Subject: Robot vacuum and mop with a self-service station

Hello,

We sell household appliances in Britain under our own name and have them made under contract. We want a robot that vacuums and mops in one run, with a docking station that charges it, empties its dust, and washes and dries its mops. Our customers are busy families who want to deal with dust and dirty water as rarely as possible. We plan 50,000 sets a year.

The robot has to get under furniture and between chair legs, so at most 115 mm high and 390 mm across. It should cross door sills of 18 mm and run for 45 minutes at full suction. Wet mops must not touch carpet with a pile of up to 7 mm.

The station stands in a hall or kitchen. With the robot parked, and leaving out the cord, it may take 460 mm of width, 450 mm of depth and 500 mm of height. One person carries the whole set home, so 15 kg at most, dry. It should hold at least 3 litres of clean water, 2.5 litres of dirty water and 2 litres of dust. Customers must be able to wipe out both water containers by hand.

It plugs into a 230 V BS 1363 socket and may draw 1,100 W. We will advertise 25 kPa of suction for emptying. It must pass EN 60335, and please remember that water and mains will share one housing.

We can pay £140 a set ex works. The maker is an appliance moulder and assembler. They have no two-shot moulding machines, and they assemble by hand with powered screwdrivers, so every extra motor, mould and fiddly step shows in the price.

Please send us a proposal.

Kind regards,
Product manager, floor care

**Design reasoning**

**What the limits mean in newtons and millimetres**

I allow 4 kg for the robot, or 39 N. Three cases govern its running gear. Backing up a 7° ramp takes 39 × sin 7° = 4.8 N. On an 18 mm sill a 70 mm wheel has to lift its half of the weight about the sill's edge: 19.6 N × 30.6 mm = 0.60 N m. When parked, the robot must stay on its charging contacts. The station's hardest cases are 25 kPa of suction and several litres of water standing over mains parts.

**Where the water and dust go**

Tanks behind the robot would have to fit in 450 − 352 = 98 mm before walls. A 1 kW turbine is 104 mm across and 99 mm long, so it would still have to go elsewhere. Tanks beside a 366 mm bay get (460 − 366) / 2 = 47 mm each before walls, too narrow to wipe out by hand. So everything goes above the bay: a tank on each side, and the dust bag between them with the turbine below it. The tanks open to 109 × 184 mm. The station comes to 410 mm wide and 450 mm high. The bay's roof is at 141 mm, and the parked robot's tail reaches about 128 mm.

The robot parks on the 7° slope, tail up. The wash basin follows that slope, so its water runs to a sump at the front edge.

**Emptying through the mouth it eats with**

A separate dust port at the back of the robot's bin would have to get past the blower, which sits right behind the bin. Instead the station sucks through the roller's own mouth, which lands on a foam seal. A rubber flap lets air into the bin. Dust runs along a duct in the base and up a riser of 49 × 16 mm inside, 784 mm², close to the 804 mm² of its 32 mm outlet into the bag. The dust cover needs no latch: at 25 kPa, the 114 × 187 mm inside its gasket pulls it down with over 500 N.

**Mops that scrub themselves**

A flat mop plate would need a moving scrubber in the station. Two spinning pads of 126 mm need only a ribbed tray and water, because the robot's own motors do the scrubbing. The £140 decides this. The cost on the floor is an unwiped strip 6 mm wide between the pads.

The same argument settles the lift. Two lifting motors would be simple but dear. Instead each mop motor reverses, a one-way clutch holds the spindle, and a cam raises the pad by 10 mm in 120°. Against a spring of about 10 N that takes 10 × 10 / 2.09 = 48 N mm plus friction, and the drive is rated at 250 N mm.

**One gear train, five times**

Wheels, mops and side brush could each have their own gearbox. I use one train of three spur stages, 45/12 × 44/12 × 44/12 = 50.4, and choose the speed by the motor's winding. All five share the moulds for pinion, first gear, second gear and cover. The motors are brushed, for price.

- Wheels: 0.01 N m × 50.4 × 0.7 efficiency = 0.35 N m. The ramp needs 0.08 N m a wheel, and the sill's 0.60 N m lies within the 0.9 N m peak.
- Mops: 0.008 × 50.4 × 0.7 = 0.28 N m, rated at 0.25 N m and run at about 180 rpm.
- Roller: only 45/12 × 38/20 = 7.1 to 1, for 0.05 N m at about 1,250 rpm.

At the wheel's peak the last acetal pinion carries 0.245 N m / 4.8 mm = 51 N. On a tooth 6.5 mm wide of module 0.8, with a form factor of 0.3, that is about 33 MPa, half of acetal's yield strength; the teeth's life is to be tested. The wheel's output shaft runs in a sintered bronze bush with 0.25 mm of play, because nylon swells when wet. The upright motors end at 79 mm, just under the deck at 80.3 mm.

**Getting over the sill and staying parked**

Each wheel hangs on an arm that drops by 21°, and a spring presses the tyre down with about 10 N. The bumper's lower edge rises to 22.6 mm across the nose, so a sill passes under it. A skid and the caster's sloping cheeks then lift the front. Mops, blower and water sit behind the axle, so a steel bar of 0.18 kg in the nose keeps the caster down. It is dead weight, and I accept it.

In the station, slope and contacts push the robot out with 4.8 + 3.2 = 8 N. The springs and the wheel modules' own weight put 20 to 26 N on the two tyres. A 2 mm ridge ahead of each holds 11.7 / 33 of that, or 7 to 9 N in all, which may fall short. Before release the ridges must rise to 3 mm and move forward until they just clear the parked tyres, to hold at least 14.2 / 32 × 20 = 8.9 N. How the tyres climb that height, on the way in and out, has still to be worked out, and parking is to be tested.

**Mains under water**

The power supply and control board stand under the dirty tank. They sit in a closed box of flame-retardant ABS that laps over a kerb on the floor plate. Spills in the tank wells drain down the hose ways outside it. No hose enters the box, and its sealed connectors face the rear hatch. The 230 V turbine stands outside it, in its own housing. A level probe stops the wash before the basin overflows toward the dust port; how the turbine is kept from spills, and from that overflow if the probe fails, must be worked out before release.

**Materials and moulds**

At 50,000 a year nearly everything is injection moulded. ABS makes the shells and tanks, flame-retardant ABS the station's housings, nylon and acetal the gears and arms, and polycarbonate the bin and windows. The shells carry the loads, with 3 to 3.5 mm walls in the station, so the 15 kg is not spent on a metal frame. Without two-shot moulding, the tyres are separate TPE rings keyed to the wheels, and the seals are pressed or die-cut and fitted by hand. Most holes lie in the mould's opening direction; slides and leaning shut-offs form the rest.

**What is bought**

Laser scanner, motors, blower, turbine, pumps, drying fans, power supply, roller clutches, dust bag and a pack of eight 18650 cells. The scanner's turret raises the robot from 85 to 102 mm, which the 115 mm allows.

**Leads and hoses**

The robot's longer leads run back along its flanks from one main board, and each wheel lead hangs in a loop for the arm's drop. The station's low-voltage leads leave the mains box through one connector. Hoses of 2.5 and 5 mm bore push onto tails and barbed elbows.

**Assembly and service**

Gearboxes are built aside, then dropped into the chassis. The upper shell is screwed on from below, and the battery plugs in from underneath behind a screwed cover. The station's modules enter the upper housing from below, and the harness and cord are plugged in through the hatch. Roller, pads, bin, bag, tanks and wash tray come out by hand.

**Check against the brief**

Two changes still called for are not yet in the model: it has the 2 mm ridges and the shallower tyre lugs.

- Robot size: met for the body, 102 mm high and 352 mm across. The side brush's soft tufts sweep up to 45 mm past the rim at the front right corner, and bend aside at a chair leg.
- Station with robot: met, 410 wide, 405 deep, 450 high.
- Mass: not shown, as 13 kg of the 15 is only a budget. The pieces' masses have to be added up, then confirmed on the scales.
- Water and dust: met, 3.5 l clean to the brim, about 2.9 l dirty when the float trips, a 2.5 l bag.
- Wiping out by hand: met, 109 × 184 mm opening.
- Washing and drying the mops: tray, jets and a fan with a 12 W heater for each pad are drawn; cleanness and drying time are to be tested.
- Power: BS 1363 plug met, 1,100 W not shown. Ratings give 1,000 W + 72 / 0.85 = 1,085 W at 230 V, but the 0.85 is assumed. The draw is to be measured; if it is too high, charging and drying must pause while the turbine runs.
- 25 kPa: met only as the turbine's rating, with nothing spare; losses up to the robot's mouth are to be tested, and the advertisement must say where it is measured.
- 18 mm sill: not yet met. The torque is there, but at a sharp edge the tyres need a friction of 30.6 / 17 = 1.8, and plain rubber gives about 1. Before release they need deeper lugs that hook over the edge. For that the grooves must run right across the tyre, where the parking ridges could sink into them and hold less, so lugs and ridges have to be worked out together. Depth and grip are to be tested, and the lugs may be louder on hard floors. More than about 15° off square, the lower flanks may catch, so the software crosses each doorway on its map square, as the scanner looks over a sill.
- Carpet: not shown. Lifted pads hang 8.5 mm above a firm floor, so on a level robot they clear a 7 mm pile by 1.5 mm even if the wheels sink right through it. If the caster sinks less than the wheels, the tail dips. This is to be tested; if the pads then touch, the cams must lift higher.
- 45 minutes: 75 Wh allows 100 W; blower and roller take 52 W. What wheels, mops, side brush and electronics add has still to be summed. To be tested.
- Charging: not yet met, as the ridges may hold as little as 7 N against the 8 N that push the robot off its contacts.
- EN 60335: to be tested, once the turbine's protection from water is worked out. There is no emergency stop or brake; lifting the robot stops it.
- 50,000 a year: not shown. The processes suit it, but mould cavities and assembly hours have to be worked out.
- £140: not costed yet, which a firm offer needs. The shared gear train, brushed motors, cam lift and passive wash tray serve it.

design.py (build123d, millimetres) builds the pieces and their assembly, and ends with product, the parts list, where each made piece names the folder of its shop programs. Part 1 of 5:

FILE: design.py
"""Robot vacuum and mop, parked in its wash and empty station."""

import math

from build123d import *


# Mouldings and their screws
DRAFT = 0.6
DEEP_DRAFT = 1
SHUT_OFF = 3.5  # the lean of an opening's sides along which a mould's halves shut on each other
GAP = 0.3  # between mouldings that nest
RIB = 1.4
ROOT_R = 1  # in inside corners
BOSS_D, PILOT, CLEAR = 6.4, 2.3, 3.3  # for 2.9 thread-forming screws
SMALL_BOSS_D, SMALL_PILOT, SMALL_CLEAR = 5, 1.7, 2.5  # for 2.2 thread-forming screws
TOWER_D, TOWER_BORE, TOWER_TOP = 11, 7, 2.5  # hollow screw towers
PRESS = 0.06  # steel pins in plastic; their knurls stand 0.1 a side prouder and are not drawn
GLUE = 0.1  # room for an adhesive
GUIDE_SLOT, PEG_SLOT, PIN_SLOT = 1.1, 0.4, 0.2  # the second of two locating holes is drawn out so far each way, for the scatter of shrinkage
VESTIGE = 0.7  # room over a trimmed gate

# Station: the back is at y = 0 and the ramp points to -y
WALL = 3.5
HALF_W = 205
BASE_Z = (0.6, 40)
BAY_H = 141
FRONT_Y, BEVEL_X, BEVEL_Y, BEVEL_R, BACK_R = -234, 159, -220, 16, 6
DECK_FRONT, DECK_TOP, DECK_FLAT_Y = 324, 400, -55
SEAM_Y, RAMP_Y, RAMP_R, RAMP_LIP, SLOPE = -160, -388, 48, 1.5, 7
BANK_X, BANK_H, BANK_NOSE = (150, 200), 9, 17
TRACK = [(94, -381), (146, -381), (132, -310), (132, -262), (100, -262), (100, -310)]
TRACK_PITCH, TRACK_GROOVE = 8, 4.5
TONGUE_X, TONGUE_Y = 142, -258  # the base reaches under the robot
RAMP_PEGS = [(-172, -176), (172, -176)]
BASIN_X, BASIN_Y, BASIN_R, BASIN_DEPTH = 136, (-186, -46), 60, 9
JETS, SUMP, SUMP_Z = [(-66, -66), (66, -66)], (-56, -179), 12
PROBE, PROBE_D, PROBE_Z = (62, -176), 7, (11, 24)  # stops the wash before the basin spills
TRAY_FOOT, TRAY_FLOOR, TRAY_RIM = 2, 2, -2.8  # the water runs under the tray to the sump
CHOCK_H, CHOCK_Y = 2, (-20, -13.5, -12.2, -6.5)  # a ridge ahead of each tyre keeps the parked robot on its contacts
TAIL_D, ELBOW_D, SMALL_TAIL_D, SMALL_ELBOW_D, ELBOW_STEM = 5.4, 6, 3.6, 3.2, 6  # for hoses of 5 and of 2.5 bore
DUCT_X, DUCT_Y, DUCT_Z = 35, (-247, -5.6), 5
DUCT_SCREWS = [(s * 39.6, y) for s in (-1, 1) for y in (-228, -130, -20)]
RISER_X, RISER_Y, RISER_Z, RISER_WALL = 27, (-29, -8), (35, 382), 2.5
RISER_SEAL = (-0.6, 1.8)  # from the riser's outside
INLET_Z, INLET_D, SPIGOT_Y = 356, 32, -39
FEET, TONGUE_FEET = [(s * 186, y) for s in (-1, 1) for y in (-42, -112)], [(-120, -218), (120, -218)]
BAY_X, BAY_Y, BAY_R, COLUMN_R = 183, -34, 110, 9
BEACON_Y, BEACON_Z = -145, 129
GRILLE_AT, GRILLE_PITCH, GRILLE_HOLE = (-102, 88), 4, 2.2
GUIDES, GUIDE_D, GUIDE_Z, GUIDE_PIN = [(-164, -138), (164, -138)], 16, (51, 114), 8  # the robot backs in until it meets both rollers
BASE_SCREWS = [(s * x, y) for s in (-1, 1) for x, y in ((192, -14), (194, -134), (56, -17))]
BAY_TOWERS = [(s * x, y) for s in (-1, 1) for x, y in ((186, -70), (76, -17))]
HOSE_WAY, HOSE_WAY_HALF = (108, -14), (13, 7.5)  # one on each side
DRYER_AT, DRYER_W, DRYER_Z = (-160, -27), 43, 70  # one for each pad
DRYER_SCREWS = [(-189, -40), (-131, -14)]
DRYER_SLOTS, DRYER_SLOT_W, DRYER_SLOT_Z = (-118, -106, -94), 10, (45.5, 53)  # they blow under the lifted pad
CONTACT_X, CONTACT_FOOT_Y, CONTACT_SEAT, CONTACT_W, CONTACT_T = 14, -38, 48, 10, 0.5
CONTACT_STROKE = 4  # the parked robot bends each contact so far, with 1.6 N
REFILL_X, REFILL_Z, REFILL_HOLE, REFILL_DEPTH = 60, 62, 14, 9.5  # on the robot
REFILL_TAIL, CHECK_VALVE = 20, (8, 6)  # a check valve in the port's tail keeps the water in when the robot is turned over; its body's diameter and length
LIGHT_AT, LIGHT_W, LIGHT_H = (135, 146.5), 11, 3.4
FRAME_WALL = 3
FRAME_TOWERS, FRAME_FOOT = [(s * 186, y) for s in (-1, 1) for y in (-46, -196)], 196
FRAME_SCREWS = [(s * x, y) for s in (-1, 1) for x, y in ((60, -222), (45, -17))]
HATCH_X, HATCH_TOP, HATCH_Y = 152, 300, (-3.7, -0.2)
HATCH_LOW, HATCH_HIGH = [(-140, 152), (140, 152)], [(-16, 285), (16, 285)]
CORD_AT, CORD_HOLE, CORD_FLATS, CORD_PANEL = (82, 166), 12, 10.8, 2.3  # cut-out for the strain relief bushing
SUPPLY_AT, SUPPLY_HOLES = (121, -89), (69.9, 44.5)
CONTROL_AT, CONTROL_SIZE, CONTROL_HOLES = (121, -170), (100, 96), (88, 84)
SHIELD_X, SHIELD_Y, SHIELD_Z, SHIELD_WALL = (66.5, 176), (-222, -42), (148.6, 185), 2  # the box round all that carries mains
SHIELD_SCREWS, KERB_TOP = [(101, -36), (182, -170)], 151.5  # it laps over a kerb on the floor plate
MAINS_PORT, HARNESS_PORT = (CORD_AT[0], 8, 22), (134, 17, 22)  # sealed connectors that face the hatch: x, half width, height
PORT_REACH, GROMMET_AT = (-12, 14), (-112, 157)  # the connectors' ends from the box's wall; y and z of the turbine's lead
PUMPS, PUMP_HOLES = [(-158, -78), (-88, -186)], 38
VALVE_AT, VALVE_HOLES = (-104, -70), 30
SHELF_Z = 153  # seats on the floor plate
PLATE_GATE = (-40, 12)  # place and width on the floor plate's front edge

# Containers
BOX_Y, BOX_TOP, COVER_R = -124, 450, 22
TANK_X = 130.5
TANK_HALF, TANK_R, TANK_FLOOR, TANK_WALL = (57.5, 95), (20, 12), 211, 3  # radii: front, back
RIM_HALF, RIM_R, RIM_Z = (65, 101), (27, 17), (392, 401)
LID_HALF, LID_CORNER, SKIRT_Z, LID_WALL = (62, 98), (24, 14), (403, 411), 3
RECESS_Y, RECESS_Z, BAR_W, BAR_Z, STRIP_W = 55, 418, 40, 437, 24
HINGE_AT, LATCH_AT, HINGE_PIN = (106, 402), (-103.3, 418.5), (3, 45)  # from the tank's middle
LID_OPEN, LATCH_OPEN = 115, 65
LATCH_W, LATCH_Z, LATCH_GRIP_Z = 45, 370, 381.5
CATCH_X, CATCH_Y = 14, -105.8  # the lip stands out past the latch's pin, so that a load draws the latch shut
WELL_HALF, WELL_Y, WELL_R, WELL_FLOOR = 65.7, (-221, -12), (26, 18), 209.5
PORT_Y, FLOAT_Y, FLOAT_POST, FLOAT_MAGNET = 0, -45, 26, (10, 0)  # valve and float in a tank
FLOAT_H, FULL_LEVEL = 12, 150  # the dirty tank's float stands on a stem, at 3 l
TANK_FEET, TANK_FOOT_H = (84, 110), 8  # a tank stands on four feet with its valve clear
WELL_DRAIN, SOCKET_END = (108, -20), 196.5  # spills run down the hose ways
COVER_HALF = (61.5, 98)
BAG_HALF, BAG_R, BAG_FLOOR = (53, 91), 16, 264
MOTOR_FILTER = (22.5, 30, 3)  # half width, half length and thickness
AIRWAY_X, AIRWAY_Y, AIRWAY_H = (6, 24), (20, 85), 11  # ribs that hold the bag off the turbine's inlet; the inner pair stands through the motor filter
BAG_SWITCH_X = 32  # the bag's collar presses it, or the turbine stays off
TURBINE_D, TURBINE_Z = 104, (157, 256)
MOUNT_D, MOUNT_BORE, MOUNT_H = 64, 46, 6  # rubber rings at both ends of the turbine
SILENCER_X, SILENCER_Y, SILENCER_TOP, SILENCER_SCREWS = 62.5, (-205, -48), 243, [(0, -211), (0, -42)]
EXHAUST_X, EXHAUST_HALF, EXHAUST_END, EXHAUST_TOP, EXHAUST_WALL = 45, 16, -6.5, 190, 2.4  # two ducts to the rear vents
TURBINE_SCREWS = [(s * 40, BOX_Y + t * 51) for s in (-1, 1) for t in (-1, 1)]

# Robot: origin on the ground between the wheels, nose to -y
ROBOT_Y, TRAVEL, PITCH = -216, 220, 3.4  # it pitches up as the caster reaches the floor
RADIUS, HEIGHT = 175, 102
SKIN = 2.5
FLOOR_Z = (19.5, 22)
FLOOR_R, FLOOR_SETBACK = 166.5, 3  # the front is set back for the bumper's travel
SIDE_Z, TOP_Z, RIM_IN, RIM_BEVEL = 27.5, 85, 164, 2.5
DECK_Z, LID_R = (80.3, 82.8), 159
SEAM = (0, 6)  # bumper's ends and the shell's, in y
TURRET_Y, TURRET_D, TURRET_RING_D, TURRET_BAND = -59, 70, 88, 6
TURRET_POSTS, TURRET_POST_R, TURRET_POST_D = (45, 135, 225, 315), 32.3, 3.6
TURRET_FEET, TURRET_SOCKET_D, TURRET_FLATS = (73, 77.5, 73, 73), 7, 61.8  # the posts' ends: one stands over the scanner's belt guard, and flats clear its drum
BUTTON_R, BUTTON_ANGLE = (124, 141), 9.6
COVER_PEGS, PEG_HOLE = [(70, -128), (112, -74)], 3  # under the front cover
WINDOW_X, WINDOW_Z, WINDOW_SEAT, WINDOW_T = 134, (37.5, 79.5), 1.2, 1.5
SIDE_WINDOW_Y, SIDE_WINDOW_Z = (-63, -25), (46.5, 67)
STRIP_ANGLE, STRIP_TOP = 82, 33.5
BUMPER_TRAVEL, BUMPER_YAW = 4, 0.6  # a hit on one side swings it about the other side's last post
BUMPER_POSTS = [(15, -156), (127, -93), (158, -17)]
NOSE_RISE, NOSE_TAPER = 5.3, (-150, -104)  # the strip's lower edge rises between these y, and its front ears with it, so that a step of 20 passes under the bumper
NOSE_X, NOSE_Y = (9, 22.5), -147.2  # the floor is raised over each front ear
EDGE_BEVEL, EDGE_BEVEL_Y = (3, 1.5), -140  # on the floor's front edge; it leads a step onto the nose's skid
NOSE_SKID_W, NOSE_SKID_Y, NOSE_SKID_Z = 2.4, (-160.3, -155.3, -152.3, -149.4), 17  # it lifts the caster's skirt over the step
SPRUE_AT, SPRUE_PAD = (0, 50), 6  # the chassis's sprue is cut off at a pad, level with that skid
BUMPER_GATE = 5  # its width, behind the strip's lip
BUMPER_SPRING, BUMPER_SPRING_Z = (5.5, 0.45, 18, 23), 25.2  # outside, wire, fitted and free length
FLAG_TOP, SLOT_SENSORS = 76.6, [(127, -88.4), (129.6, -62)]  # light barriers for the bumper and the wheel drop
BELLY_Z, BELLY_R, BELLY_BACK = (10, 12), (132, 146.5), -46
BELLY_SCREWS = [(-72, -58), (94, -84), (-22, -107), (22, -107)]
SHELL_TOWERS, SHELL_FOOT = [(-146, 56), (146, 56), (-96, 128), (96, 128), (74, -120), (106, -98), (-82, -74)], 68
MAGNETS = [(-149, -10), (149, -10), (0, 146)]
PLATE_Y, PLATE_Z, PLATE_HALF, PLATE_T = 173.4, 46, (7, 7), 0.5  # charging plates
CONTACT_BEND = 2
BOARD_T = 1.6
MAIN_AT, MAIN_SIZE, MAIN_HOLES, MAIN_Z = (9, -77), (150, 64), (116, 30), 60
KEYS_AT, KEYS_SIZE, KEYS_HOLES, KEYS_Z = (0, -126), (60, 30), [(-22, 10), (22, 10)], 70
BATTERY_AT, BATTERY_HALF, BATTERY_Z = (13.5, -78.5), (67.5, 19), (12.5, 50.5)  # 4S2P pack of 18650 cells
BATTERY_PLUG_X, BATTERY_PLUG_HALF = 40, (2.5, 5)  # it enters a socket under the main board as the pack goes in
BATTERY_PIN_HOLE = 1.7
WEIGHT_HALF, WEIGHT_Z, WEIGHT_HOLES = (32, 15), (47, 59), 50  # keeps the caster down with the water tank full and the mops lifted
ANTENNA_AT = (-10, -5)
SPEAKER_AT, SPEAKER_D = (48, -125), 28
CLIFFS, CLIFF_HALF = [(-33, -149, 0), (33, -149, 0), (-160, 26, 90), (160, 26, 90)], (8, 4)
SCANNER_Z, SCANNER_HOLES = 70, (72, 50)
BIN_X, BIN_Y, BIN_Z, BIN_WALL = 88, (15, 63), (22, 77.5), 1.8  # 350 ml
GRIP_X, GRIP_HALF, GRIP_ROOM, GRIP_FLOOR, GRIP_WALL = -60, 13, 19, 68, 1.6  # finger scoops before and behind the bin
THROAT_X, THROAT_Y, THROAT_Z = 32, 0, (42, 54)  # on the brush housing
INTAKE_Y, INTAKE_RISE, INTAKE_FOAM = (10.5, 12.5), 3.5, (4, 4.5)  # the fixed mouth stands halfway up the throat's float; foam: thickness and width
FILTER_X, FILTER_Y, FILTER_Z, FILTER_FOAM = 44.8, (48.5, 58.4), (23.8, 74.3), (4, 8)  # foam: thickness and width
FLAP_AT, FLAP_HALF, FLAP_T = (65, 58), (12, 9), 2
BLOWER_D, BLOWER_Y, BLOWER_Z, BLOWER_FOAM = 55, (65.5, 100.5), 51.5, (51, 36, 4)  # foam: outside, bore, thickness
WATER_X, WATER_Y, WATER_Z = 47, (122, 156), (29, 68)  # 95 ml
WATER_SCREWS, OVERFLOW = [(-53, 146), (53, 146)], (0, 144)
DOSER_AT, DOSER_HOLES, DOSER_Z = (0, 113.5), 46, 29
DRIPS = [(-30, 84), (30, 84)]

# Gearing: three spur stages, 45/12 x 44/12 x 44/12 = 50.4, in one layout for wheels, mops and side brush
FINE, COARSE = 0.6, 0.8
PINION, FIRST, SECOND, OUTPUT = 12, 45, 44, 44
SHIFT, BACKLASH = 0.3, 0.12
SECOND_U = COARSE * (PINION + OUTPUT) / 2
FIRST_U = SECOND_U + FINE * (PINION + SECOND) / 2
MOTOR_U = FIRST_U + FINE * (PINION + FIRST) / 2
STAGES = [(3, 6.5), (7, 11), (11.5, 18)]  # measured from the motor's face
CASE_WALL, CASE_DEPTH, CASE_R = 2, 18.5, (21.5, 15.5)
CASE_SCREWS = [(16, -22.8), (16, 22.8), (MOTOR_U + 11, 0)]
GEAR_PIN, JOURNAL, JOURNAL_PLAY = 2, 12, 0.25  # the play leaves room for nylon that has swollen wet
FIRST_GATE, SECOND_GATE, OUTPUT_GATE, IDLER_GATE = 2.8, 3.2, 4, 6.2  # radii on the gears' ends; the first runs outside its thrust post
MOTOR_D, MOTOR_L, MOTOR_SHAFT, MOTOR_BOSS, MOTOR_HOLES = 27.7, 32.6, 2.3, 10, 8  # 365 can, M2.5 at 16 centres

# Drive wheels
TRACK_X, TYRE_D, TYRE_W, HUB_D, TYRE_BORE = 117.5, 70, 20, 58, 56.6
ARM_X, ARM_TILT, ARM_DROP = 129, 12, 21
PIVOT_AT, PIVOT_D, PIVOT_X = (-70, 28), 4, (103, 131)
DROP_FLAG, ARM_STOP = (78, 88, 98), (145.3, 3, 56.6)  # the flag clears its light barrier 3 degrees before the arm hangs free
SPRING_X, SPRING_Y, SPRING_Z, WHEEL_SPRING = 139, (-67.5, 28), 69, (7, 0.9, 62)  # spring: outside, wire, free
BUSH, BUSH_SEAT, HEX_AF, HEX_AT = (12, 16, 6), (-1, 5), 9, (-3.3, -8.8)  # sintered bush and the output's hexagon

# Caster
CASTER_Y, CASTER_D, CASTER_TRAIL, CASTER_WHEEL, CASTER_STEM = -128, 40, 6, (20, 14), 5
CASTER_SKIRT, CASTER_SEAT, CASTER_TOP = 18, 27, 42

# Roller and its housing
ROLLER_Y, ROLLER_D, ROLLER_HALF, ROLLER_BAR, ROLLER_TWIST = -15, 40, 82, 6, 30
IDLER, ROLLER_GEAR = 20, 38
IDLER_Z = ROLLER_D / 2 + COARSE * (IDLER + ROLLER_GEAR) / 2
BRUSH_MOTOR_Z = IDLER_Z + FINE * (PINION + FIRST) / 2
HOOD_X, HOOD_R, HOOD_LOW = (-98, 86), 22, 7
BRUSH_CASE_R, BRUSH_CASE_DEPTH = (18.6, 15), 12.5
BRUSH_PIVOT, BRUSH_PIVOT_X, BRUSH_FLOAT = (-49, 28), 60, 8.3
BRUSH_DROP, REST_Y = 1.5, ROLLER_Y + HOOD_R + 9  # the housing sinks so many degrees before its rest meets the chassis, and keeps the roller down when the pads raise the robot
REST_Z = round(FLOOR_Z[1] + (REST_Y - BRUSH_PIVOT[0]) * math.tan(math.radians(BRUSH_DROP)), 1)
SADDLE_SCREWS, SADDLE_TOP, WASHER = [(-67.5, -49), (67.5, -49)], 30.7, (12, 3.2, 0.8)  # the washers keep the trunnions down
MOUTH_HALF, SEAL_HALF, SEAL_T, SEAL_SEAT = (83, 13), (90, 21), 6, 3.5
SKIDS, SKID_Y, HOOK_WINDOW = (-25, 25), (-55, -39.8), 12  # the skids lead a sill from the belly under the guard
GUARD_MOUTH, SKIRT_LOW, SKIRT_SLITS = (83, 16.5), 0.5, 20  # the guard is 5 above the floor; grains push under its slit rubber skirt

# Mops and side brush
MOPS, MOP_D, MOP_ANGLE, MOP_LIFT, CAM_ANGLE = [(-66, 98), (66, 98)], 126, 10, 10, 120
PAD_T, PAD_TOP, WIPER = 5.5, 4, (15, 11.8, 1.9)  # a felt ring keeps water out of the gearbox
SPINDLE_D, SPINDLE_Z, EAR_Z, EAR_D, HUB_OD, STEM_AF = 12, (9.5, 49), 46, 3.4, 16.4, 7
MOP_WEB, MOP_TOWER_TOP, MOP_SPRING = (24, 26), 66.3, (5.3, 0.6, 45)  # spring: outside, wire, free; the pad gives way at 5.9 N
STAY_AF, STAY_Z, STAY_SEAT = 8.2, (43, 59.1, 66), 58.1  # tip, head and top of the hexagon that slides in the spindle
CLUTCH, CLUTCH_PIN = (10, 6, 8), 14  # it runs free forward, and in reverse holds the spindle while the cam lifts it
LIFT_SENSOR_AT = (66, 83.3)  # reads the spindle's magnet
SIDE_AT, SIDE_ANGLE, SIDE_ARMS, SIDE_REACH = (-100, -100), -27, (157, 337), 80  # the tips pass the robot's flank and nose by 5
SIDE_HEX_AT, SIDE_GRIP, SIDE_RECESS = (5.5, 0), (8.5, 15), 29  # the hub lies above the belly, in a recess of that radius
UPRIGHT_Z = FLOOR_Z[1] + CASE_WALL + CASE_DEPTH  # motor face of the upright gearboxes

ROBOT = Pos(0, ROBOT_Y, RAMP_LIP + (ROBOT_Y - RAMP_Y) * math.tan(math.radians(SLOPE))) * Rot(SLOPE, 0, 0)

# Plugs on the boards: place from the board's middle, turn and pins
MAIN_PLUGS = {"charge": (57, 26, 0, 2), "tail": (45, 26, 0, 3), "roller": (34, 26, 0, 2), "left wheel": (70, 2, 90, 6), "right wheel": (-70.5, 2, 90, 6),
              "left mop": (70, 21, 90, 5), "right mop": (-70.5, 21, 90, 5), "left sensors": (71, -19, 90, 6), "right sensors": (-71, -19, 90, 7), "blower": (-62.3, 0, 90, 5),
              "doser": (-48, -26, 0, 2), "side brush": (-56, -26, 0, 2), "eye": (-38, -26, 0, 4), "keys": (-20, -26, 0, 3), "scanner": (-2, -26, 0, 4), "speaker": (14, -26, 0, 2)}
# Plugs of one series and pin count on a board have one pin-out, so that no lead fits where it would do harm. The rest are JST PH; the blower has two pins each way
PLUG_SERIES = dict.fromkeys(("roller", "left wheel", "right wheel", "left mop", "right mop", "contacts"), "XH") | dict.fromkeys(("blower", "charge"), "XA")
PLUG_SERIES |= dict.fromkeys(("eye", "keys", "speaker", "light"), "ZH")
COMPUTER_AT = (-22, 20)
POWER_PLUGS = {"mains": (-36, 31, 0, 2), "supply in": (-36, 19.5, 0, 2), "turbine": (-36, -31, 0, 2), "supply out": (31, 41, 0, 2)}
HARNESS_PLUGS = {"contacts": (45, 33, 90, 2), "dryers": (45, 25, 90, 2), "beacons": (45, 16, 90, 3), "sensors": (45, 4.5, 90, 5), "light": (45, -6, 90, 2),
                 "clean pump": (45, -14, 90, 2), "dirty pump": (45, -22, 90, 2), "valve": (45, -30, 90, 2)}
KEYS_PLUG = (0, 8, 180, 3)  # side entry
JST = {"ZH": (1.5, 5.6), "PH": (2, 8), "XH": (2.5, 9.8), "XA": (2.5, 9.8), "VH": (3.96, 16.5)}  # pitch and mated height; they take 1, 2, 3, 3 and 10 A a pin
WAY_PITCH = 3  # of the harness connector
SHROUD = (18, 23)  # a mains plug: how high above the board its wires end, and where they leave it
CORE_COLOURS = ("red", "black", "white", "orange", "yellow", "grey")


# Sketches and features that many pieces share


def sind(angle):
    return math.sin(math.radians(angle))


def cosd(angle):
    return math.cos(math.radians(angle))


def tand(angle):
    return math.tan(math.radians(angle))


def polar(r, angle, about=(0, 0)):
    return (about[0] + r * cosd(angle), about[1] + r * sind(angle))


def grid(at, pitch):
    return [(at[0] + s * pitch[0] / 2, at[1] + t * pitch[1] / 2) for s in (-1, 1) for t in (-1, 1)]


def both(points):
    """The points and their mirror images across x = 0."""
    return [(s * x, y) for s in (-1, 1) for x, y in points]


def disc(d, at=(0, 0)):
    return Face(Wire.make_circle(d / 2, Plane((*at, 0))))


def discs(d, points):
    return [disc(d, at) for at in points]


def slot(d, at, reach):
    """A hole drawn out along x, by reach each way."""
    return link((at[0] - reach, at[1]), (at[0] + reach, at[1]), d / 2)


def ring(d, bore, at=(0, 0)):
    return Face(disc(d, at).outer_wire(), [disc(bore, at).outer_wire()])


def outline(points, r=0):
    """A polygon with round corners; a third number is that corner's own radius."""
    corners, edges = [], []
    for k, point in enumerate(points):
        here, radius = Vector(*point[:2]), point[2] if len(point) > 2 else r
        back, on = ((Vector(*points[i % len(points)][:2]) - here).normalized() for i in (k - 1, k + 1))
        half = back.get_angle(on) / 2
        leg = radius / tand(half)
        corners.append((here + back * leg, here + (back + on).normalized() * radius * (1 / sind(half) - 1), here + on * leg))
    for k, (a, middle, b) in enumerate(corners):
        if (a - b).length > 1e-6:
            edges.append(Edge.make_three_point_arc(a, middle, b))
        if (b - (following := corners[(k + 1) % len(corners)][0])).length > 1e-6:
            edges.append(Edge.make_line(b, following))
    face = Face(Wire(edges))
    return face if face.normal_at().Z > 0 else -face


def oblong(x, y, r=0):
    """A rectangle; x and y are ranges, or half widths about 0."""
    (x0, x1), (y0, y1) = (sorted(v) if isinstance(v, tuple) else (-v, v) for v in (x, y))
    return outline([(x0, y0), (x1, y0), (x1, y1), (x0, y1)], r)


def panel(half, r=0, at=(0, 0), grow=0):
    return oblong((at[0] - half[0] - grow, at[0] + half[0] + grow), (at[1] - half[1] - grow, at[1] + half[1] + grow), r and r + grow)


def tub(half, radii, grow=0, at=(0, 0)):
    """A rectangle with one radius in front and another behind."""
    x, y = half[0] + grow, half[1] + grow
    return outline([(at[0] + s * x, at[1] + t * y, radii[t > 0] + grow) for s, t in ((-1, -1), (1, -1), (1, 1), (-1, 1))])


def sector(r, angles, corner=0):
    """Part of a ring; angles count from the robot's nose."""
    (r0, r1), (a0, a1) = r, (a - 90 for a in angles)
    arc = lambda radius, *turns: Edge.make_three_point_arc(*(polar(radius, a) for a in turns))
    face = Face(Wire([arc(r1, a0, (a0 + a1) / 2, a1), Edge.make_line(polar(r1, a1), polar(r0, a1)), arc(r0, a1, (a0 + a1) / 2, a0), Edge.make_line(polar(r0, a0), polar(r1, a0))]))
    return face.fillet_2d(corner, face.vertices()) if corner else face


def bar(a, b, width):
    across = Vector(a[1] - b[1], b[0] - a[0]).normalized() * width / 2
    return outline([(p[0] + s * across.X, p[1] + s * across.Y) for p, s in ((a, -1), (b, -1), (b, 1), (a, 1))])


def link(a, b, ra, rb=None):
    """Two circles and their tangents."""
    rb = rb or ra
    way = math.degrees(math.atan2(b[1] - a[1], b[0] - a[0]))
    side = math.degrees(math.acos((ra - rb) / math.dist(a, b)))
    p = [polar(ra, way + side, a), polar(ra, way + 180, a), polar(ra, way - side, a), polar(rb, way - side, b), polar(rb, way, b), polar(rb, way + side, b)]
    return Face(Wire([Edge.make_three_point_arc(*p[:3]), Edge.make_line(p[2], p[3]), Edge.make_three_point_arc(*p[3:]), Edge.make_line(p[5], p[0])]))


def hexagon(across):
    return outline([polar(across / 2 / cosd(30), 60 * k) for k in range(6)])


def less(face, *others):
    return face.cut(*others).faces()


def merged(face, *others):
    return face.fuse(*others).clean().faces()[0]


def prism(face, start, end, draft=DRAFT, axis="z"):
    """The sketch, true at start, drawn to end and narrowing by the draft. Along x it is drawn in (y, z), along y in (x, z)."""
    plane, sign = {"z": (Plane.XY, 1), "x": (Plane.YZ, 1), "y": (Plane.XZ, -1)}[axis]
    plane = plane.offset(sign * start)
    way = plane.z_dir * sign * (end - start)
    solid = Solid.extrude(plane.location * face, way)
    if draft:
        sides = [f for f in solid.faces() if abs(f.normal_at().dot(plane.z_dir)) < 0.5]
        solid = solid.draft(sides, Plane(plane.origin, z_dir=way), draft)
    return solid


def prisms(faces, start, end, draft=DRAFT, axis="z"):
    return [prism(face, start, end, draft, axis) for face in (faces if isinstance(faces, list) else [faces])]


def blunt(face, start, end, r, draft=DRAFT, axis="z"):
    """A prism with the edges of its end rounded: the room in a shell, or its outside."""
    solid = prism(face, start, end, draft, axis)
    return solid.fillet(r, solid.faces().sort_by(Axis.Z if axis == "z" else Axis.Y)[-1 if end > start else 0].edges())


def pad(faces, start, end, draft=DRAFT, axis="z"):
    add(prisms(faces, start, end, draft, axis))


def pocket(faces, start, end, draft=DRAFT, axis="z"):
    add(prisms(faces, start, end, draft, axis), mode=Mode.SUBTRACT)


def pierce(faces, start, end, axis="z"):
    pocket(faces, start, end, 0, axis)


def cut_away(*solids):
    add(list(solids), mode=Mode.SUBTRACT)


def inside_corners(part):
    """The edges at which two faces of a moulding meet in a sharp notch."""
    sides, notches = {}, ShapeList()
    for face in part.faces():
        for edge in face.edges():
            sides.setdefault(edge, []).append(face)
    for edge, faces in sides.items():
        a, b = faces[0].normal_at(edge @ 0.5), faces[-1].normal_at(edge @ 0.5)
        if a.get_angle(b) > 45 and part.solid().is_inside(edge @ 0.5 + (a - b) * 0.05):
            notches.append(edge)
    return notches


def lug(profile, x, start, end, axis="z"):
    """A side view standing between two values of x, its flanks drafted from start to end along y or z."""
    return prism(profile, *x, 0, "x") & prism(oblong(x, 600), start, end, DRAFT, axis)


def turned(points, r=0, at=(0, 0)):
    """A section of (radius, height) points, revolved about z."""
    return Pos(*at) * Solid.revolve(Plane.XZ.location * outline(points, r), 360, Axis.Z)


def bosses(points, root, tip, small=False, floor=None):
    """Screw bosses, cored from the tip down to the root, or to floor."""
    d, pilot = (SMALL_BOSS_D, SMALL_PILOT) if small else (BOSS_D, PILOT)
    pad(discs(d, points), tip, root, -DRAFT)
    pocket(discs(pilot, points), tip, root if floor is None else floor)


def blind_bosses(points, face, top):
    """Bosses on top of a floor, for screws that come up through it."""
    pad(discs(BOSS_D, points), top, face + 1, -DRAFT)
    pocket(discs(PILOT, points), face, top - 1.5)


def towers(points, mouth, tip):
    """Hollow towers: the screw goes in at the mouth and bears under the tip."""
    way = math.copysign(1, tip - mouth)
    pad(discs(TOWER_D, points), tip, mouth + way, -DRAFT)
    pocket(discs(TOWER_BORE, points), tip - way * TOWER_TOP, mouth - way, -DRAFT)
    pierce(discs(CLEAR, points), tip, tip - way * TOWER_TOP)


def nipples(points, root, tip, through, d, bore):
    """Hose tails, or sockets for elbows, that stand on a wall."""
    pad(discs(d, points), tip, root, -DRAFT)
    pierce(discs(bore, points), tip, through)


def shifted(face, at, angle=0):
    return Pos(*at) * Rot(0, 0, angle) * face


def on_robot(x, y, z):
    return [round(v, 3) for v in (ROBOT * Pos(x, y, z)).position]


# The station


def ramp_z(y):
    return RAMP_LIP + (y - RAMP_Y) * tand(SLOPE)


def deck_z(y):
    return min(DECK_TOP, DECK_FRONT + (y - FRONT_Y) * (DECK_TOP - DECK_FRONT) / (DECK_FLAT_Y - FRONT_Y))


def under(points):
    """All that lies below a line of (y, z) points, across the whole station."""
    return prism(outline([*points, (points[-1][0], -80), (points[0][0], -80)]), -HALF_W - 100, HALF_W + 100, 0, "x")


def under_slope(drop=0):
    return under([(y, ramp_z(y) - drop) for y in (RAMP_Y - 10, 10)])


def under_deck(drop=0):
    return under([(FRONT_Y - 70, deck_z(FRONT_Y - 70) - drop), (DECK_FLAT_Y, DECK_TOP - drop), (70, DECK_TOP - drop)])


def under_ramp(drop=0):
    """Below the slope and the banks that funnel the robot in."""
    start, z = RAMP_Y - 10, ramp_z(RAMP_Y - 10) - drop
    half = [(BANK_X[0], z), (BANK_X[1], z + BANK_H), (HALF_W + 10, z + BANK_H), (HALF_W + 10, -90)]
    section = Plane.XZ.offset(-start).location * outline(half + [(-x, h) for x, h in half[::-1]])
    banked = Solid.extrude(section, Vector(0, 1, tand(SLOPE)) * (10 - start))
    return banked & under([(y, RAMP_LIP + (y - RAMP_Y) * tand(BANK_NOSE) - drop) for y in (start + 1, 9)])


def base_outline(inset=0):
    x, tongue = HALF_W - 0.5 - inset, TONGUE_X - inset
    half = [(x, -0.5 - inset, BACK_R - inset), (x, SEAM_Y + inset), (tongue, SEAM_Y + inset), (tongue, TONGUE_Y + inset, 10 - inset)]
    return outline(half + [(-p[0], *p[1:]) for p in half[::-1]])


def bay_outline(grow=0, mouth=SEAM_Y - 20):
    x, y = BAY_X + grow, BAY_Y + grow
    return outline([(-x, mouth), (x, mouth), (x, y, BAY_R + grow), (-x, y, BAY_R + grow)])


def basin_outline(grow=0):
    return oblong(BASIN_X + grow, (BASIN_Y[0] - grow, BASIN_Y[1] + grow), BASIN_R + grow)


def riser_outline(grow=0):
    return oblong(RISER_X + grow, (RISER_Y[0] - grow, RISER_Y[1] + grow))


def seal_y():
    return round(on_robot(0, ROLLER_Y, -SEAL_SEAT)[1], 1)


def dust_port():
    return oblong(DUCT_X - 3, (ROBOT_Y + ROLLER_Y - 11, ROBOT_Y + ROLLER_Y + 11), 4)


def hose_ways():
    return [panel(HOSE_WAY_HALF, 6, at) for at in both([HOSE_WAY])]


def chocks(drop=0):
    section = outline([(CHOCK_Y[0], -1 - drop), *[(y, z - drop) for y, z in zip(CHOCK_Y, (0, CHOCK_H, CHOCK_H, 0))], (CHOCK_Y[-1], -1 - drop)])
    half = TYRE_W / 2 + 3 - drop
    return [ROBOT * prism(section, s * (TRACK_X - half), s * (TRACK_X + half), 0, "x") for s in (-1, 1)]


def base_block(inset):
    """The base as a solid: the slope in the bay and a plinth round it."""
    low, top = BASE_Z[0] - bool(inset), BASE_Z[1] - inset
    block = prism(base_outline(inset), low, top)
    bay = prism(bay_outline(inset - 1, TONGUE_Y - 10), top + 1, 0, 2) - under_ramp(inset)
    return block - bay


def make_base():
    low, top = BASE_Z
    with BuildPart() as base:
        add(base_block(0) - base_block(WALL))
        fillet(inside_corners(base.part), ROOT_R)
        add(chocks())
        cut_away(*chocks(WALL + 0.4))
        stiffeners = [oblong((s * (DUCT_X + 20), s * (TONGUE_X - 1)), (y - RIB / 2, y + RIB / 2)) for s in (-1, 1) for y in (-232, -204)]
        stiffeners += [oblong((s * BANK_X[0], s * (HALF_W - 2)), (y - RIB / 2, y + RIB / 2)) for s in (-1, 1) for y in (-62, -90)]
        stiffeners += [oblong((s * BANK_X[0] - RIB / 2, s * BANK_X[0] + RIB / 2), (SEAM_Y + 2, -2)) for s in (-1, 1)]
        channel = less(oblong(DUCT_X + 1.8, (DUCT_Y[0] - 1.8, 6), 6), oblong(DUCT_X, DUCT_Y, 4.2))
        inside = base_block(WALL / 2)
        for faces, start in ((stiffeners, low), (channel + discs(BOSS_D, DUCT_SCREWS), DUCT_Z), (discs(16, FEET) + [ring(13, 8.4, at) for at in TONGUE_FEET], 3), (discs(GUIDE_PIN + 5, GUIDES), 27)):
            add([solid & inside for solid in prisms(faces, start, top, -DRAFT)])
        add((prism(panel(SEAL_HALF, 6, (0, seal_y()), 2.4), 0, top, -DRAFT) & under_slope(1)) - under_slope(SEAL_SEAT + 2.5))  # the floor of the seal's seat
        pocket(discs(12, FEET), top + 1, 5.5, DEEP_DRAFT)  # the feet's posts are cored from above
        add((prism(basin_outline(WALL), top - 1, 0, 2) & under_slope(1)) - under_slope(BASIN_DEPTH + WALL))
        cut_away(prism(basin_outline(), top + 1, 0, 2) - under_slope(BASIN_DEPTH))
        cut_away(*[solid & under_slope(BASIN_DEPTH + WALL) for solid in prisms(discs(PILOT, DUCT_SCREWS[1::3]), DUCT_Z, top)])
        pocket(discs(PILOT, DUCT_SCREWS[0::3] + DUCT_SCREWS[2::3]), DUCT_Z, DUCT_Z + 9)
        cut_away(prism(panel(SEAL_HALF, 6, (0, seal_y()), 0.5), top, 0) - under_slope(SEAL_SEAT / cosd(SLOPE)))
        pierce(dust_port(), DUCT_Z + 6, top + 1)
        pierce(riser_outline(RISER_SEAL[1]), top - WALL - 0.1, top + 1)
        for at in JETS:
            nipples([at], ramp_z(at[1]) - BASIN_DEPTH - 1.5, ramp_z(at[1]) - BASIN_DEPTH - 11, top, SMALL_TAIL_D, 1.8)
        for at, d in ((SUMP, ELBOW_D), (PROBE, PROBE_D)):
            nipples([at], ramp_z(at[1]) - BASIN_DEPTH - 1.5, SUMP_Z, top, d + 4, d + GLUE)
        add([solid - under_ramp(1) for solid in prisms(discs(GUIDE_PIN + 5, GUIDES), GUIDE_Z[0] - GAP, 30, -DRAFT)])
        pocket(discs(GUIDE_PIN + 0.32, GUIDES), GUIDE_Z[0], 30)
        bosses(both([(CONTACT_X, CONTACT_FOOT_Y)]), top - 1, CONTACT_SEAT, floor=top - 2)
        pierce(discs(CLEAR, BASE_SCREWS) + hose_ways(), top - WALL - 0.1, top + 1)
        pad([oblong((x - 12, x + 12), (y - 10, SEAM_Y + 1), 3) for x, y in RAMP_PEGS], low, low + WALL, DEEP_DRAFT)
        pad(discs(10, RAMP_PEGS), low + WALL, 14, 2)
        pocket(discs(5.5, RAMP_PEGS), low, 12, 2)
    return base.part


def ramp_outline(inset=0):
    x, tongue, seam = HALF_W - 0.5 - inset, TONGUE_X + GAP + inset, SEAM_Y - GAP - inset
    half = [(x, RAMP_Y + inset, RAMP_R - inset), (x, seam), (tongue, seam), (tongue, TONGUE_Y - GAP - inset, 10 + GAP + inset)]
    return outline(half + [(-p[0], *p[1:]) for p in half[::-1]])


def make_ramp():
    top = BASE_Z[1]
    with BuildPart() as ramp:
        pad(ramp_outline(), 0, top)
        add(under_ramp(), mode=Mode.INTERSECT)
        room = offset(prism(ramp_outline(WALL + ROOT_R), -6, top) & under_ramp(WALL + ROOT_R), ROOT_R, mode=Mode.PRIVATE)  # with round edges
        ribs = [oblong((x - RIB / 2, x + RIB / 2), (RAMP_Y, SEAM_Y)) for x in (-188, -156, -124, -108, -81, -54, -27, 0, 27, 54, 81, 108, 124, 156, 188)]
        ribs += [oblong(HALF_W, (y - RIB / 2, y + RIB / 2)) for y in (-320, -288, -244, -204)]
        cut_away(room.cut(*prisms(ribs, 0, top, -DRAFT), *prisms(discs(15, RAMP_PEGS), BASE_Z[0] + WALL, top, -DRAFT)))
        cut_away(*[solid & under_ramp(WALL) for solid in prisms(discs(10 + GAP, RAMP_PEGS), BASE_Z[0] + WALL, top, DRAFT)])
        pierce([oblong((x - 12.5, x + 12.5), (y - 11, SEAM_Y)) for x, y in RAMP_PEGS], -1, BASE_Z[0] + WALL)
        count = int((TRACK[3][1] - TRACK[0][1]) / TRACK_PITCH) + 1
        bands = [oblong(HALF_W, (y, y + TRACK_GROOVE)) for y in (TRACK[0][1] + TRACK_PITCH * k for k in range(count))]
        grooves = [(outline([(s * x, y) for x, y in TRACK]) & band).faces()[0] for s in (-1, 1) for band in bands]
        cut_away(Compound(prisms(grooves, 0, top, 0)) - under_slope(1))
    return ramp.part


def make_wash_tray():
    """Stands on feet in the basin, in the robot's coordinates; the pads scrape over its ribs."""
    foot = -BASIN_DEPTH * cosd(SLOPE)
    low, top = foot + TRAY_FOOT, foot + TRAY_FOOT + TRAY_FLOOR
    y = tuple((v - ROBOT_Y) / cosd(SLOPE) + d for v, d in zip(BASIN_Y, (2, -4)))
    with BuildPart() as tray:
        pad(oblong(BASIN_X - 3, y, BASIN_R - 2), low, TRAY_RIM, -2)
        pocket(oblong(BASIN_X - 5, (y[0] + 2, y[1] - 2), BASIN_R - 4), top, 0, -2)
        pad([bar(polar(12, a, at), polar(56, a, at), 2) for at in MOPS for a in range(0, 360, 60)], low + 1, 0, 2)
        fillet(inside_corners(tray.part), ROOT_R)
        pad(discs(3, [(x, MOPS[0][1] + v) for x in (-108, -45, 0, 45, 108) for v in (-34, 0, 34)]), low, foot, 2)
        pad([disc(3.4, polar(r, a, at)) for at in MOPS for a in range(30, 360, 60) for r in (28, 40)], low + 1, 0, 2)
        pierce([disc(PROBE_D + 2, (x, (v - ROBOT_Y) / cosd(SLOPE) - 0.8)) for x, v in (*JETS, PROBE)], low, top)
        pierce([oblong((x - 1.2, x + 1.2), (y[0] + 4, y[0] + 14), 1.2) for x in range(-72, 49, 6)], low, top)  # strainer
    return tray.part


def make_duct_cover():
    with BuildPart() as cover:
        pad(oblong(DUCT_X + 11, (DUCT_Y[0] - 3, DUCT_Y[1] + 1.3), 5), DUCT_Z - 2, DUCT_Z, 0)
        pad(less(oblong(DUCT_X - 0.4, (DUCT_Y[0] + 0.4, DUCT_Y[1] - 0.4), 3.8), oblong(DUCT_X - 1.8, (DUCT_Y[0] + 1.8, DUCT_Y[1] - 1.8), 2.4)), DUCT_Z, DUCT_Z + 2, 2)
        pierce(discs(CLEAR, DUCT_SCREWS), 0, DUCT_Z)
    return cover.part


def make_port_seal():
    with BuildPart() as seal:
        pad(panel(SEAL_HALF, 6), 0, SEAL_T, 0)
        pierce(panel(MOUTH_HALF, 3), 0, SEAL_T)
    return seal.part


def column_outline(inset=0):
    """The lower housing from above: a horseshoe that ends in two round columns."""
    x, bay, r = HALF_W - inset, BAY_X + inset, COLUMN_R - inset
    half = [(x, -inset, BACK_R - inset), (x, SEAM_Y + inset, r), (bay, SEAM_Y + inset, r), (bay, BAY_Y + inset, BAY_R + inset)]
    return outline(half + [(-p[0], *p[1:]) for p in half[::-1]])


def grille_holes():
    rows = [(k, 7 - k % 2 - 2 * (abs(k) == 3)) for k in range(-3, 4)]
    return [disc(GRILLE_HOLE, (GRILLE_AT[0] + GRILLE_PITCH * (i - (n - 1) / 2), GRILLE_AT[1] + GRILLE_PITCH * sind(60) * k)) for k, n in rows for i in range(n)]


def refill_y():
    """Where the refill valve's axis meets the robot's side."""
    return math.sqrt(side_r(REFILL_Z) ** 2 - REFILL_X**2)


def nozzle_z():
    return on_robot(REFILL_X, refill_y() - REFILL_DEPTH + 2.5, REFILL_Z)[2]


def bay_holes():
    """In the bay's back wall: drying air, the refill nozzle and the contacts' leads."""
    slots = [oblong((s * x - DRYER_SLOT_W / 2, s * x + DRYER_SLOT_W / 2), DRYER_SLOT_Z, 2) for s in (-1, 1) for x in DRYER_SLOTS]
    return slots + [disc(8, (REFILL_X, nozzle_z()))] + discs(4, both([(RISER_X + 7, CONTACT_SEAT + 6)]))


def make_lower_housing():
    low = BASE_Z[1]
    with BuildPart() as housing:
        pad(column_outline(), BAY_H, low)
        cut_away(blunt(column_outline(WALL), BAY_H, low + WALL, ROOT_R))
        pad([oblong((x + math.copysign(GUIDE_D / 2 + 2, x), math.copysign(BAY_X + 2.6, x)), (y - 1.6, y + 1.6)) for x, y in GUIDES], BAY_H, low)
        pad([oblong((s * (BAY_X + 1.5), s * (HALF_W - 2)), (BEACON_Y - 0.8, BEACON_Y + 0.8)) for s in (-1, 1)], BEACON_Z - 8, low + 1, -0.5)
        towers(BAY_TOWERS, low, BAY_H)
        blind_bosses(BASE_SCREWS, low, low + 11)
        bosses(both(DRYER_SCREWS), low + WALL - 1, low + 12, floor=low + 1.5)
        pierce([riser_outline(0.3), *hose_ways()], low, low + WALL + ROOT_R)
        pierce([oblong((s * (BAY_X - 2), s * (HALF_W + 1)), (SEAM_Y - 1, BEACON_Y)) for s in (-1, 1)], BEACON_Z, BAY_H)
        pierce(grille_holes(), -HALF_W - 1, -HALF_W + WALL + 2, "x")
        cut_away(*[solid & prism(bay_outline(WALL + 2), low + WALL + 1, BAY_H, 0) for solid in prisms(bay_holes(), BAY_Y - 50, BAY_Y + 6, 0, "y")])
    return housing.part


def beacon_notch(grow=0):
    height = BAY_H - BEACON_Z
    r, length = 2.5 + GLUE / 2 + grow, height / 2 + 2
    return link((0, height / 2), (0, height / 2 + length), r, r + length * sind(SHUT_OFF))


def make_beacon_window():
    """The dark tip of a column; the docking beacon shines through it."""
    half, height = (HALF_W - BAY_X) / 2, BAY_H - BEACON_Z
    with BuildPart() as window:
        for inset, start, feature in ((0, 0, pad), (2, 2, pocket)):
            x, y, r = half - 0.1 - inset, SEAM_Y - BEACON_Y + 0.1 + inset, COLUMN_R - inset
            feature(outline([(-x, -0.1 - inset), (-x, y, r), (x, y, r), (x, -0.1 - inset)]), height, start)
        fillet(inside_corners(window.part), ROOT_R)
        pierce(beacon_notch(), 1, -3, "y")
    return window.part


def make_guide_roller():
    r, height = GUIDE_D / 2, GUIDE_Z[1] - GUIDE_Z[0]
    with BuildPart() as roller:
        add(turned([(GUIDE_PIN / 2 + 0.7, 0), (r - 2.2, 0), (r, 9), (r - 0.4, height - 9), (r - 2.6, height), (GUIDE_PIN / 2 + 0.12, height)]))
    return roller.part


def housing_outline(inset=0):
    x = HALF_W - inset
    half = [(x, -inset, BACK_R - inset), (x, BEVEL_Y + 0.74 * inset, BEVEL_R - inset), (BEVEL_X - 0.15 * inset, FRONT_Y + inset)]
    return outline(half + [(-p[0], *p[1:]) for p in half[::-1]])


def well_outline(side, grow=0):
    return tub((WELL_HALF, (WELL_Y[1] - WELL_Y[0]) / 2), WELL_R, grow, (side * TANK_X, sum(WELL_Y) / 2))


def light_outline(grow=0):
    return panel((LIGHT_W / 2, LIGHT_H / 2), LIGHT_H / 2, LIGHT_AT, grow)


def frame_seat(y):
    return round(deck_z(y)) - 14


def hatch_outline(grow=0):
    x, low, top = HATCH_X + grow, BAY_H - grow, HATCH_TOP + grow
    head = x - (top - low) * tand(SHUT_OFF)
    return outline([(-x, low), (x, low), (head, top, 8 + grow), (-head, top, 8 + grow)])


def make_upper_housing():
    with BuildPart() as housing:
        pad(housing_outline(), BAY_H, DECK_TOP + 1, 0.5)
        add(under_deck(), mode=Mode.INTERSECT)
        cut_away(prism(housing_outline(WALL), BAY_H, DECK_TOP, 0.5) & under_deck(WALL))
        openings = [well_outline(-1), well_outline(1), panel(COVER_HALF, COVER_R, (0, BOX_Y), 0.5)]
        cut_away(*[solid - under_deck(WALL + 1) for solid in prisms(openings, DECK_FRONT - 10, DECK_TOP + 1, 0)])
        for at in FRAME_SCREWS:
            bosses([at], deck_z(at[1]) - 1.5, frame_seat(at[1]), floor=deck_z(at[1]) - WALL)
        pierce(hatch_outline(), 1, -WALL - 3, "y")
        pierce(light_outline(), FRONT_Y - 1, FRONT_Y + WALL + 1, "y")
        pocket(panel((PLATE_GATE[1] / 2 + 1, VESTIGE), at=(PLATE_GATE[0], FRONT_Y + WALL + GAP)), BAY_H, BAY_H + WALL, DEEP_DRAFT)  # room for the floor plate's gate
    return housing.part


def hatch_vents():
    """For the turbine's exhaust, and for cooling air."""
    exhaust = [panel((1.5, 15), 1.5, at) for at in both([(EXHAUST_X + 5 * k, 171) for k in range(-2, 3)])]
    return exhaust + [panel((1.5, 19), 1.5, at) for at in both([(x, 179) for x in range(102, 130, 8)])]

def make_rear_cover():
    with BuildPart() as cover:
        pad(hatch_outline(-GAP), *HATCH_Y, DEEP_DRAFT, "y")
        pocket(hatch_vents(), *HATCH_Y, DEEP_DRAFT, "y")
        pocket(disc(CORD_HOLE + 7, CORD_AT), HATCH_Y[0], HATCH_Y[1] - CORD_PANEL, 5, "y")
        pierce([*discs(CLEAR, HATCH_LOW + HATCH_HIGH), (disc(CORD_HOLE, CORD_AT) & panel((CORD_HOLE, CORD_FLATS / 2), at=CORD_AT)).faces()[0]], *HATCH_Y, "y")
    return cover.part


def make_light_guide():
    with BuildPart() as guide:
        pad(light_outline(-0.05), FRONT_Y + WALL + 0.1, FRONT_Y, DRAFT, "y")
        pad(light_outline(1), FRONT_Y + WALL + 1.6, FRONT_Y + WALL + 0.1, DRAFT, "y")
    return guide.part


def pump_screws():
    return [(x + s * PUMP_HOLES / 2, y) for x, y in PUMPS for s in (-1, 1)] + [(VALVE_AT[0] + s * VALVE_HOLES / 2, VALVE_AT[1]) for s in (-1, 1)]


def shield_outline(inset=0):
    return oblong((SHIELD_X[0] + inset, SHIELD_X[1] - inset), (SHIELD_Y[0] + inset, SHIELD_Y[1] - inset), 6 - inset)


def shield_ears(grow=0):
    rear, side = SHIELD_SCREWS
    return [link(rear, (rear[0], SHIELD_Y[1] - 1), 4.5 + grow), link(side, (SHIELD_X[1] - 1, side[1]), 4.5 + grow)]


def shield_notches(grow=0):
    """For the two connectors and the grommet, whose flanges cover the leaning sides."""
    low = SHIELD_Z[0] - grow
    ports = [prism(panel((half + GLUE, 4), at=(x, SHIELD_Y[1]), grow=grow), KERB_TOP + height + GLUE + grow, low, -SHUT_OFF) for x, half, height in (MAINS_PORT, HARNESS_PORT)]
    return [*ports, prism(panel((4, 5), at=(SHIELD_X[0], GROMMET_AT[0]), grow=grow), GROMMET_AT[1] + 5 + grow, low, -SHUT_OFF)]


def make_mains_cover():
    """Shuts in the power supply and the control board; water from the tanks and hoses above runs off it, outside the kerb."""
    low, top = SHIELD_Z
    with BuildPart() as cover:
        add(blunt(shield_outline(), low, top, SHIELD_WALL + ROOT_R, DEEP_DRAFT))
        pad(shield_ears(), SHELF_Z, SHELF_Z + 2.5, 0)
        cut_away(blunt(shield_outline(SHIELD_WALL), low, top - SHIELD_WALL, ROOT_R, DEEP_DRAFT))
        cut_away(*shield_notches())
        pierce(discs(CLEAR, SHIELD_SCREWS), SHELF_Z, SHELF_Z + 2.5)
    return cover.part


def make_floor_plate():
    """The bay's roof; it carries the pumps, the boards and the inner frame."""
    top = BAY_H + WALL
    with BuildPart() as plate:
        pad(housing_outline(WALL + GAP), BAY_H, top + 8)
        pocket(housing_outline(WALL + GAP + 2), top, top + 9, -DRAFT)
        ribs = [oblong((x - 0.9, x + 0.9), (FRONT_Y + WALL + 1, -WALL - 1)) for x in (-64, 64)]
        ribs += [oblong((s * 64, s * (HALF_W - WALL - 1)), (y - 0.9, y + 0.9)) for s in (-1, 1) for y in (-108, -142)]
        pad(ribs, top - 1, top + 4, 2)
        pad(less(shield_outline(SHIELD_WALL + GAP), shield_outline(SHIELD_WALL + GAP + 1.8)), top - 1, KERB_TOP, DEEP_DRAFT)
        pierce([oblong(RISER_X + 1, (RISER_Y[0] - 1, 0)), oblong((LIGHT_AT[0] - 8, LIGHT_AT[0] + 8), (FRONT_Y, FRONT_Y + WALL + 3.5))], BAY_H, top + 9)
        towers(FRAME_TOWERS, BAY_H, FRAME_FOOT)
        blind_bosses(BAY_TOWERS, BAY_H, BAY_H + 11)
        bosses(grid(SUPPLY_AT, SUPPLY_HOLES) + grid(CONTROL_AT, CONTROL_HOLES) + pump_screws() + SILENCER_SCREWS + SHIELD_SCREWS, top - 1, SHELF_Z, floor=top - 1.5)
        pierce(hose_ways(), BAY_H, top)
        pad(discs(GUIDE_PIN + 5, GUIDES), GUIDE_Z[1] + GAP, BAY_H, -DRAFT)
        pocket([disc(GUIDE_PIN + 0.2, GUIDES[0]), slot(GUIDE_PIN + 0.2, GUIDES[1], GUIDE_SLOT)], GUIDE_Z[1], top + 5, -DRAFT)
        pad([panel((3, 6), at=(x, HATCH_Y[0] - 6.1)) for x, _ in HATCH_LOW], HATCH_LOW[0][1] + 4, top - 1, -DRAFT)
        pierce(discs(PILOT, HATCH_LOW), HATCH_Y[0] + 2, HATCH_Y[0] - 10, "y")
    return plate.part


def frame_outline():
    x = TANK_X + WELL_HALF + FRAME_WALL
    y0, y1 = WELL_Y[0] - FRAME_WALL, WELL_Y[1] + FRAME_WALL
    half = [(x, y1, WELL_R[1] + FRAME_WALL), (x, y0, WELL_R[0] + FRAME_WALL), (110, y0), (100, y0 - 4.7)]
    return outline(half + [(-p[0], *p[1:]) for p in half[::-1]])


def bag_outline(grow=0):
    return panel(BAG_HALF, BAG_R, (0, BOX_Y), grow)


def foot_pockets():
    return [at for s in (-1, 1) for at in grid((s * TANK_X, BOX_Y), TANK_FEET)]


def bag_holes():
    """In the bag chamber's back wall: the inlet and the bag switch's plunger."""
    return [disc(INLET_D + 4.2, (0, INLET_Z)), disc(3.4, (BAG_SWITCH_X, INLET_Z))]


def airway_ribs(x, y, gap=0):
    return [oblong((s * x - 1 - gap, s * x + 1 + gap), y) for s in (-1, 1)]


def make_inner_frame():
    """Two tank wells and the bag chamber, hanging from one flange under the deck."""
    flange, wall = WALL + 0.2, FRAME_WALL
    with BuildPart() as frame:
        add(prism(housing_outline(), DECK_FRONT - 20, DECK_TOP, 0) - under_deck(flange + wall))
        add([blunt(well_outline(s, wall - 0.2), DECK_TOP, WELL_FLOOR - wall, wall, DEEP_DRAFT) for s in (-1, 1)])
        add(blunt(bag_outline(wall), DECK_TOP, BAG_FLOOR - wall, wall, DEEP_DRAFT))
        fillet(inside_corners(frame.part), wall / 2)
        add(prism(frame_outline(), 0, DECK_TOP, 0), mode=Mode.INTERSECT)
        for at in FRAME_SCREWS:
            pad(disc(TOWER_D + 0.6, at), frame_seat(at[1]) - TOWER_TOP, deck_z(at[1]), -DRAFT)
            pocket(disc(TOWER_BORE + 0.4, at), frame_seat(at[1]), DECK_TOP + 1, -DRAFT)
            pierce(disc(CLEAR, at), frame_seat(at[1]) - TOWER_TOP, frame_seat(at[1]))
        add(under_deck(flange), mode=Mode.INTERSECT)
        cut_away(*[blunt(well_outline(s), DECK_TOP, WELL_FLOOR, wall / 2, DEEP_DRAFT) for s in (-1, 1)], blunt(bag_outline(), DECK_TOP, BAG_FLOOR, wall / 2, DEEP_DRAFT))
        pad(discs(20, foot_pockets()), WELL_FLOOR - 1, TANK_FLOOR - TANK_FOOT_H - wall, DEEP_DRAFT)
        pocket(discs(15, foot_pockets()), WELL_FLOOR, TANK_FLOOR - TANK_FOOT_H - 0.5, DEEP_DRAFT)
        fillet(inside_corners(frame.part).filter_by_position(Axis.Z, 0, WELL_FLOOR), ROOT_R)
        guides = [oblong((x + s * 54.9, x + s * 63.6), (y - 1, y + 1)) for x in (-TANK_X, TANK_X) for s in (-1, 1) for y in (BOX_Y - 55, BOX_Y + 55)]
        pad(guides, WELL_FLOOR - 1, WELL_FLOOR + 14, 2)
        pad([oblong((x - 45, x + 45), (y - 1, y + 1)) for x in (-TANK_X, TANK_X) for y in (BOX_Y - 72, BOX_Y + 72)], WELL_FLOOR - 1, TANK_FLOOR, 0)
        bosses(FRAME_TOWERS, WELL_FLOOR - wall + 1, FRAME_FOOT, floor=WELL_FLOOR - wall)
        bosses(TURBINE_SCREWS, BAG_FLOOR - wall + 1, BAG_FLOOR - wall - 11, floor=BAG_FLOOR - wall)
        pad(ring(MOUNT_D + 4.4, MOUNT_D, (0, BOX_Y)), BAG_FLOOR - wall + 1, BAG_FLOOR - wall - 3, DEEP_DRAFT)
        pierce(discs(14, both([(TANK_X, BOX_Y + PORT_Y)])) + discs(5, both([WELL_DRAIN])), WELL_FLOOR - wall, WELL_FLOOR)
        pierce([panel((1.5, math.sqrt(20**2 - x * x)), 1.4, (x, BOX_Y)) for x in range(-15, 16, 6)], BAG_FLOOR - wall, BAG_FLOOR)  # guard over the turbine
        pad([oblong((x - 1, x + 1), (BOX_Y - 70, BOX_Y + 70)) for x in (-36, 36)], BAG_FLOOR - 1, BAG_FLOOR + 3, 2)  # keep the bag off the floor
        (inner, outer), (middle, end), edge = AIRWAY_X, AIRWAY_Y, MOTOR_FILTER[1] + 0.5
        ribs = airway_ribs(outer, end) + airway_ribs(inner, middle) + airway_ribs(inner, (edge, end)) + airway_ribs(inner, (-end, -edge))
        pad([shifted(rib, (0, BOX_Y)) for rib in ribs], BAG_FLOOR - 1, BAG_FLOOR + AIRWAY_H, DEEP_DRAFT)
        pierce(bag_holes(), BOX_Y + BAG_HALF[1] - 3, BOX_Y + BAG_HALF[1] + 4, "y")
    return frame.part


def riser_face(inset=0):
    """The riser from the front; its channel runs out at the foot."""
    x, low, top = RISER_X - inset, RISER_Z[0] - inset, RISER_Z[1] - inset
    return outline([(-x, low), (x, low), (x, top, 22 - inset), (-x, top, 22 - inset)])


def make_riser():
    """Carries the dust from the base's duct up into the bag."""
    w, (front, back) = RISER_WALL, RISER_Y
    with BuildPart() as riser:
        pad(riser_face(), back - w, front, DEEP_DRAFT, "y")
        cut_away(blunt(riser_face(w), back - w, front + w, w / 2, DEEP_DRAFT, "y"))
        pad(disc(INLET_D + 4.1, (0, INLET_Z)), front, SPIGOT_Y, DRAFT, "y")
        pocket(disc(INLET_D, (0, INLET_Z)), SPIGOT_Y, front + w + 1, -DRAFT, "y")
    return riser.part


def make_riser_seal():
    with BuildPart() as seal:
        pad(less(riser_outline(RISER_SEAL[1]), riser_outline(RISER_SEAL[0])), BASE_Z[1] - WALL, BASE_Z[1] - 0.5, 0)
    return seal.part


def make_riser_lid():
    w, back = RISER_WALL, RISER_Y[1]
    with BuildPart() as lid:
        pad(riser_face(), back - w, back, 0, "y")
        pad([oblong((s * (RISER_X - w - 0.15), s * (RISER_X - w - 1.4)), (RISER_Z[0] + 5, RISER_Z[1] - 24)) for s in (-1, 1)], back - w, back - w - 1.5, 0, "y")
        pad(discs(BOSS_D, HATCH_HIGH), back, HATCH_Y[0], 0, "y")
        pad(discs(BOSS_D, HATCH_HIGH), back - w, back - w - 4, DEEP_DRAFT, "y")
        pierce(discs(PILOT, HATCH_HIGH), HATCH_Y[0], back - w - 2.5, "y")
    return lid.part
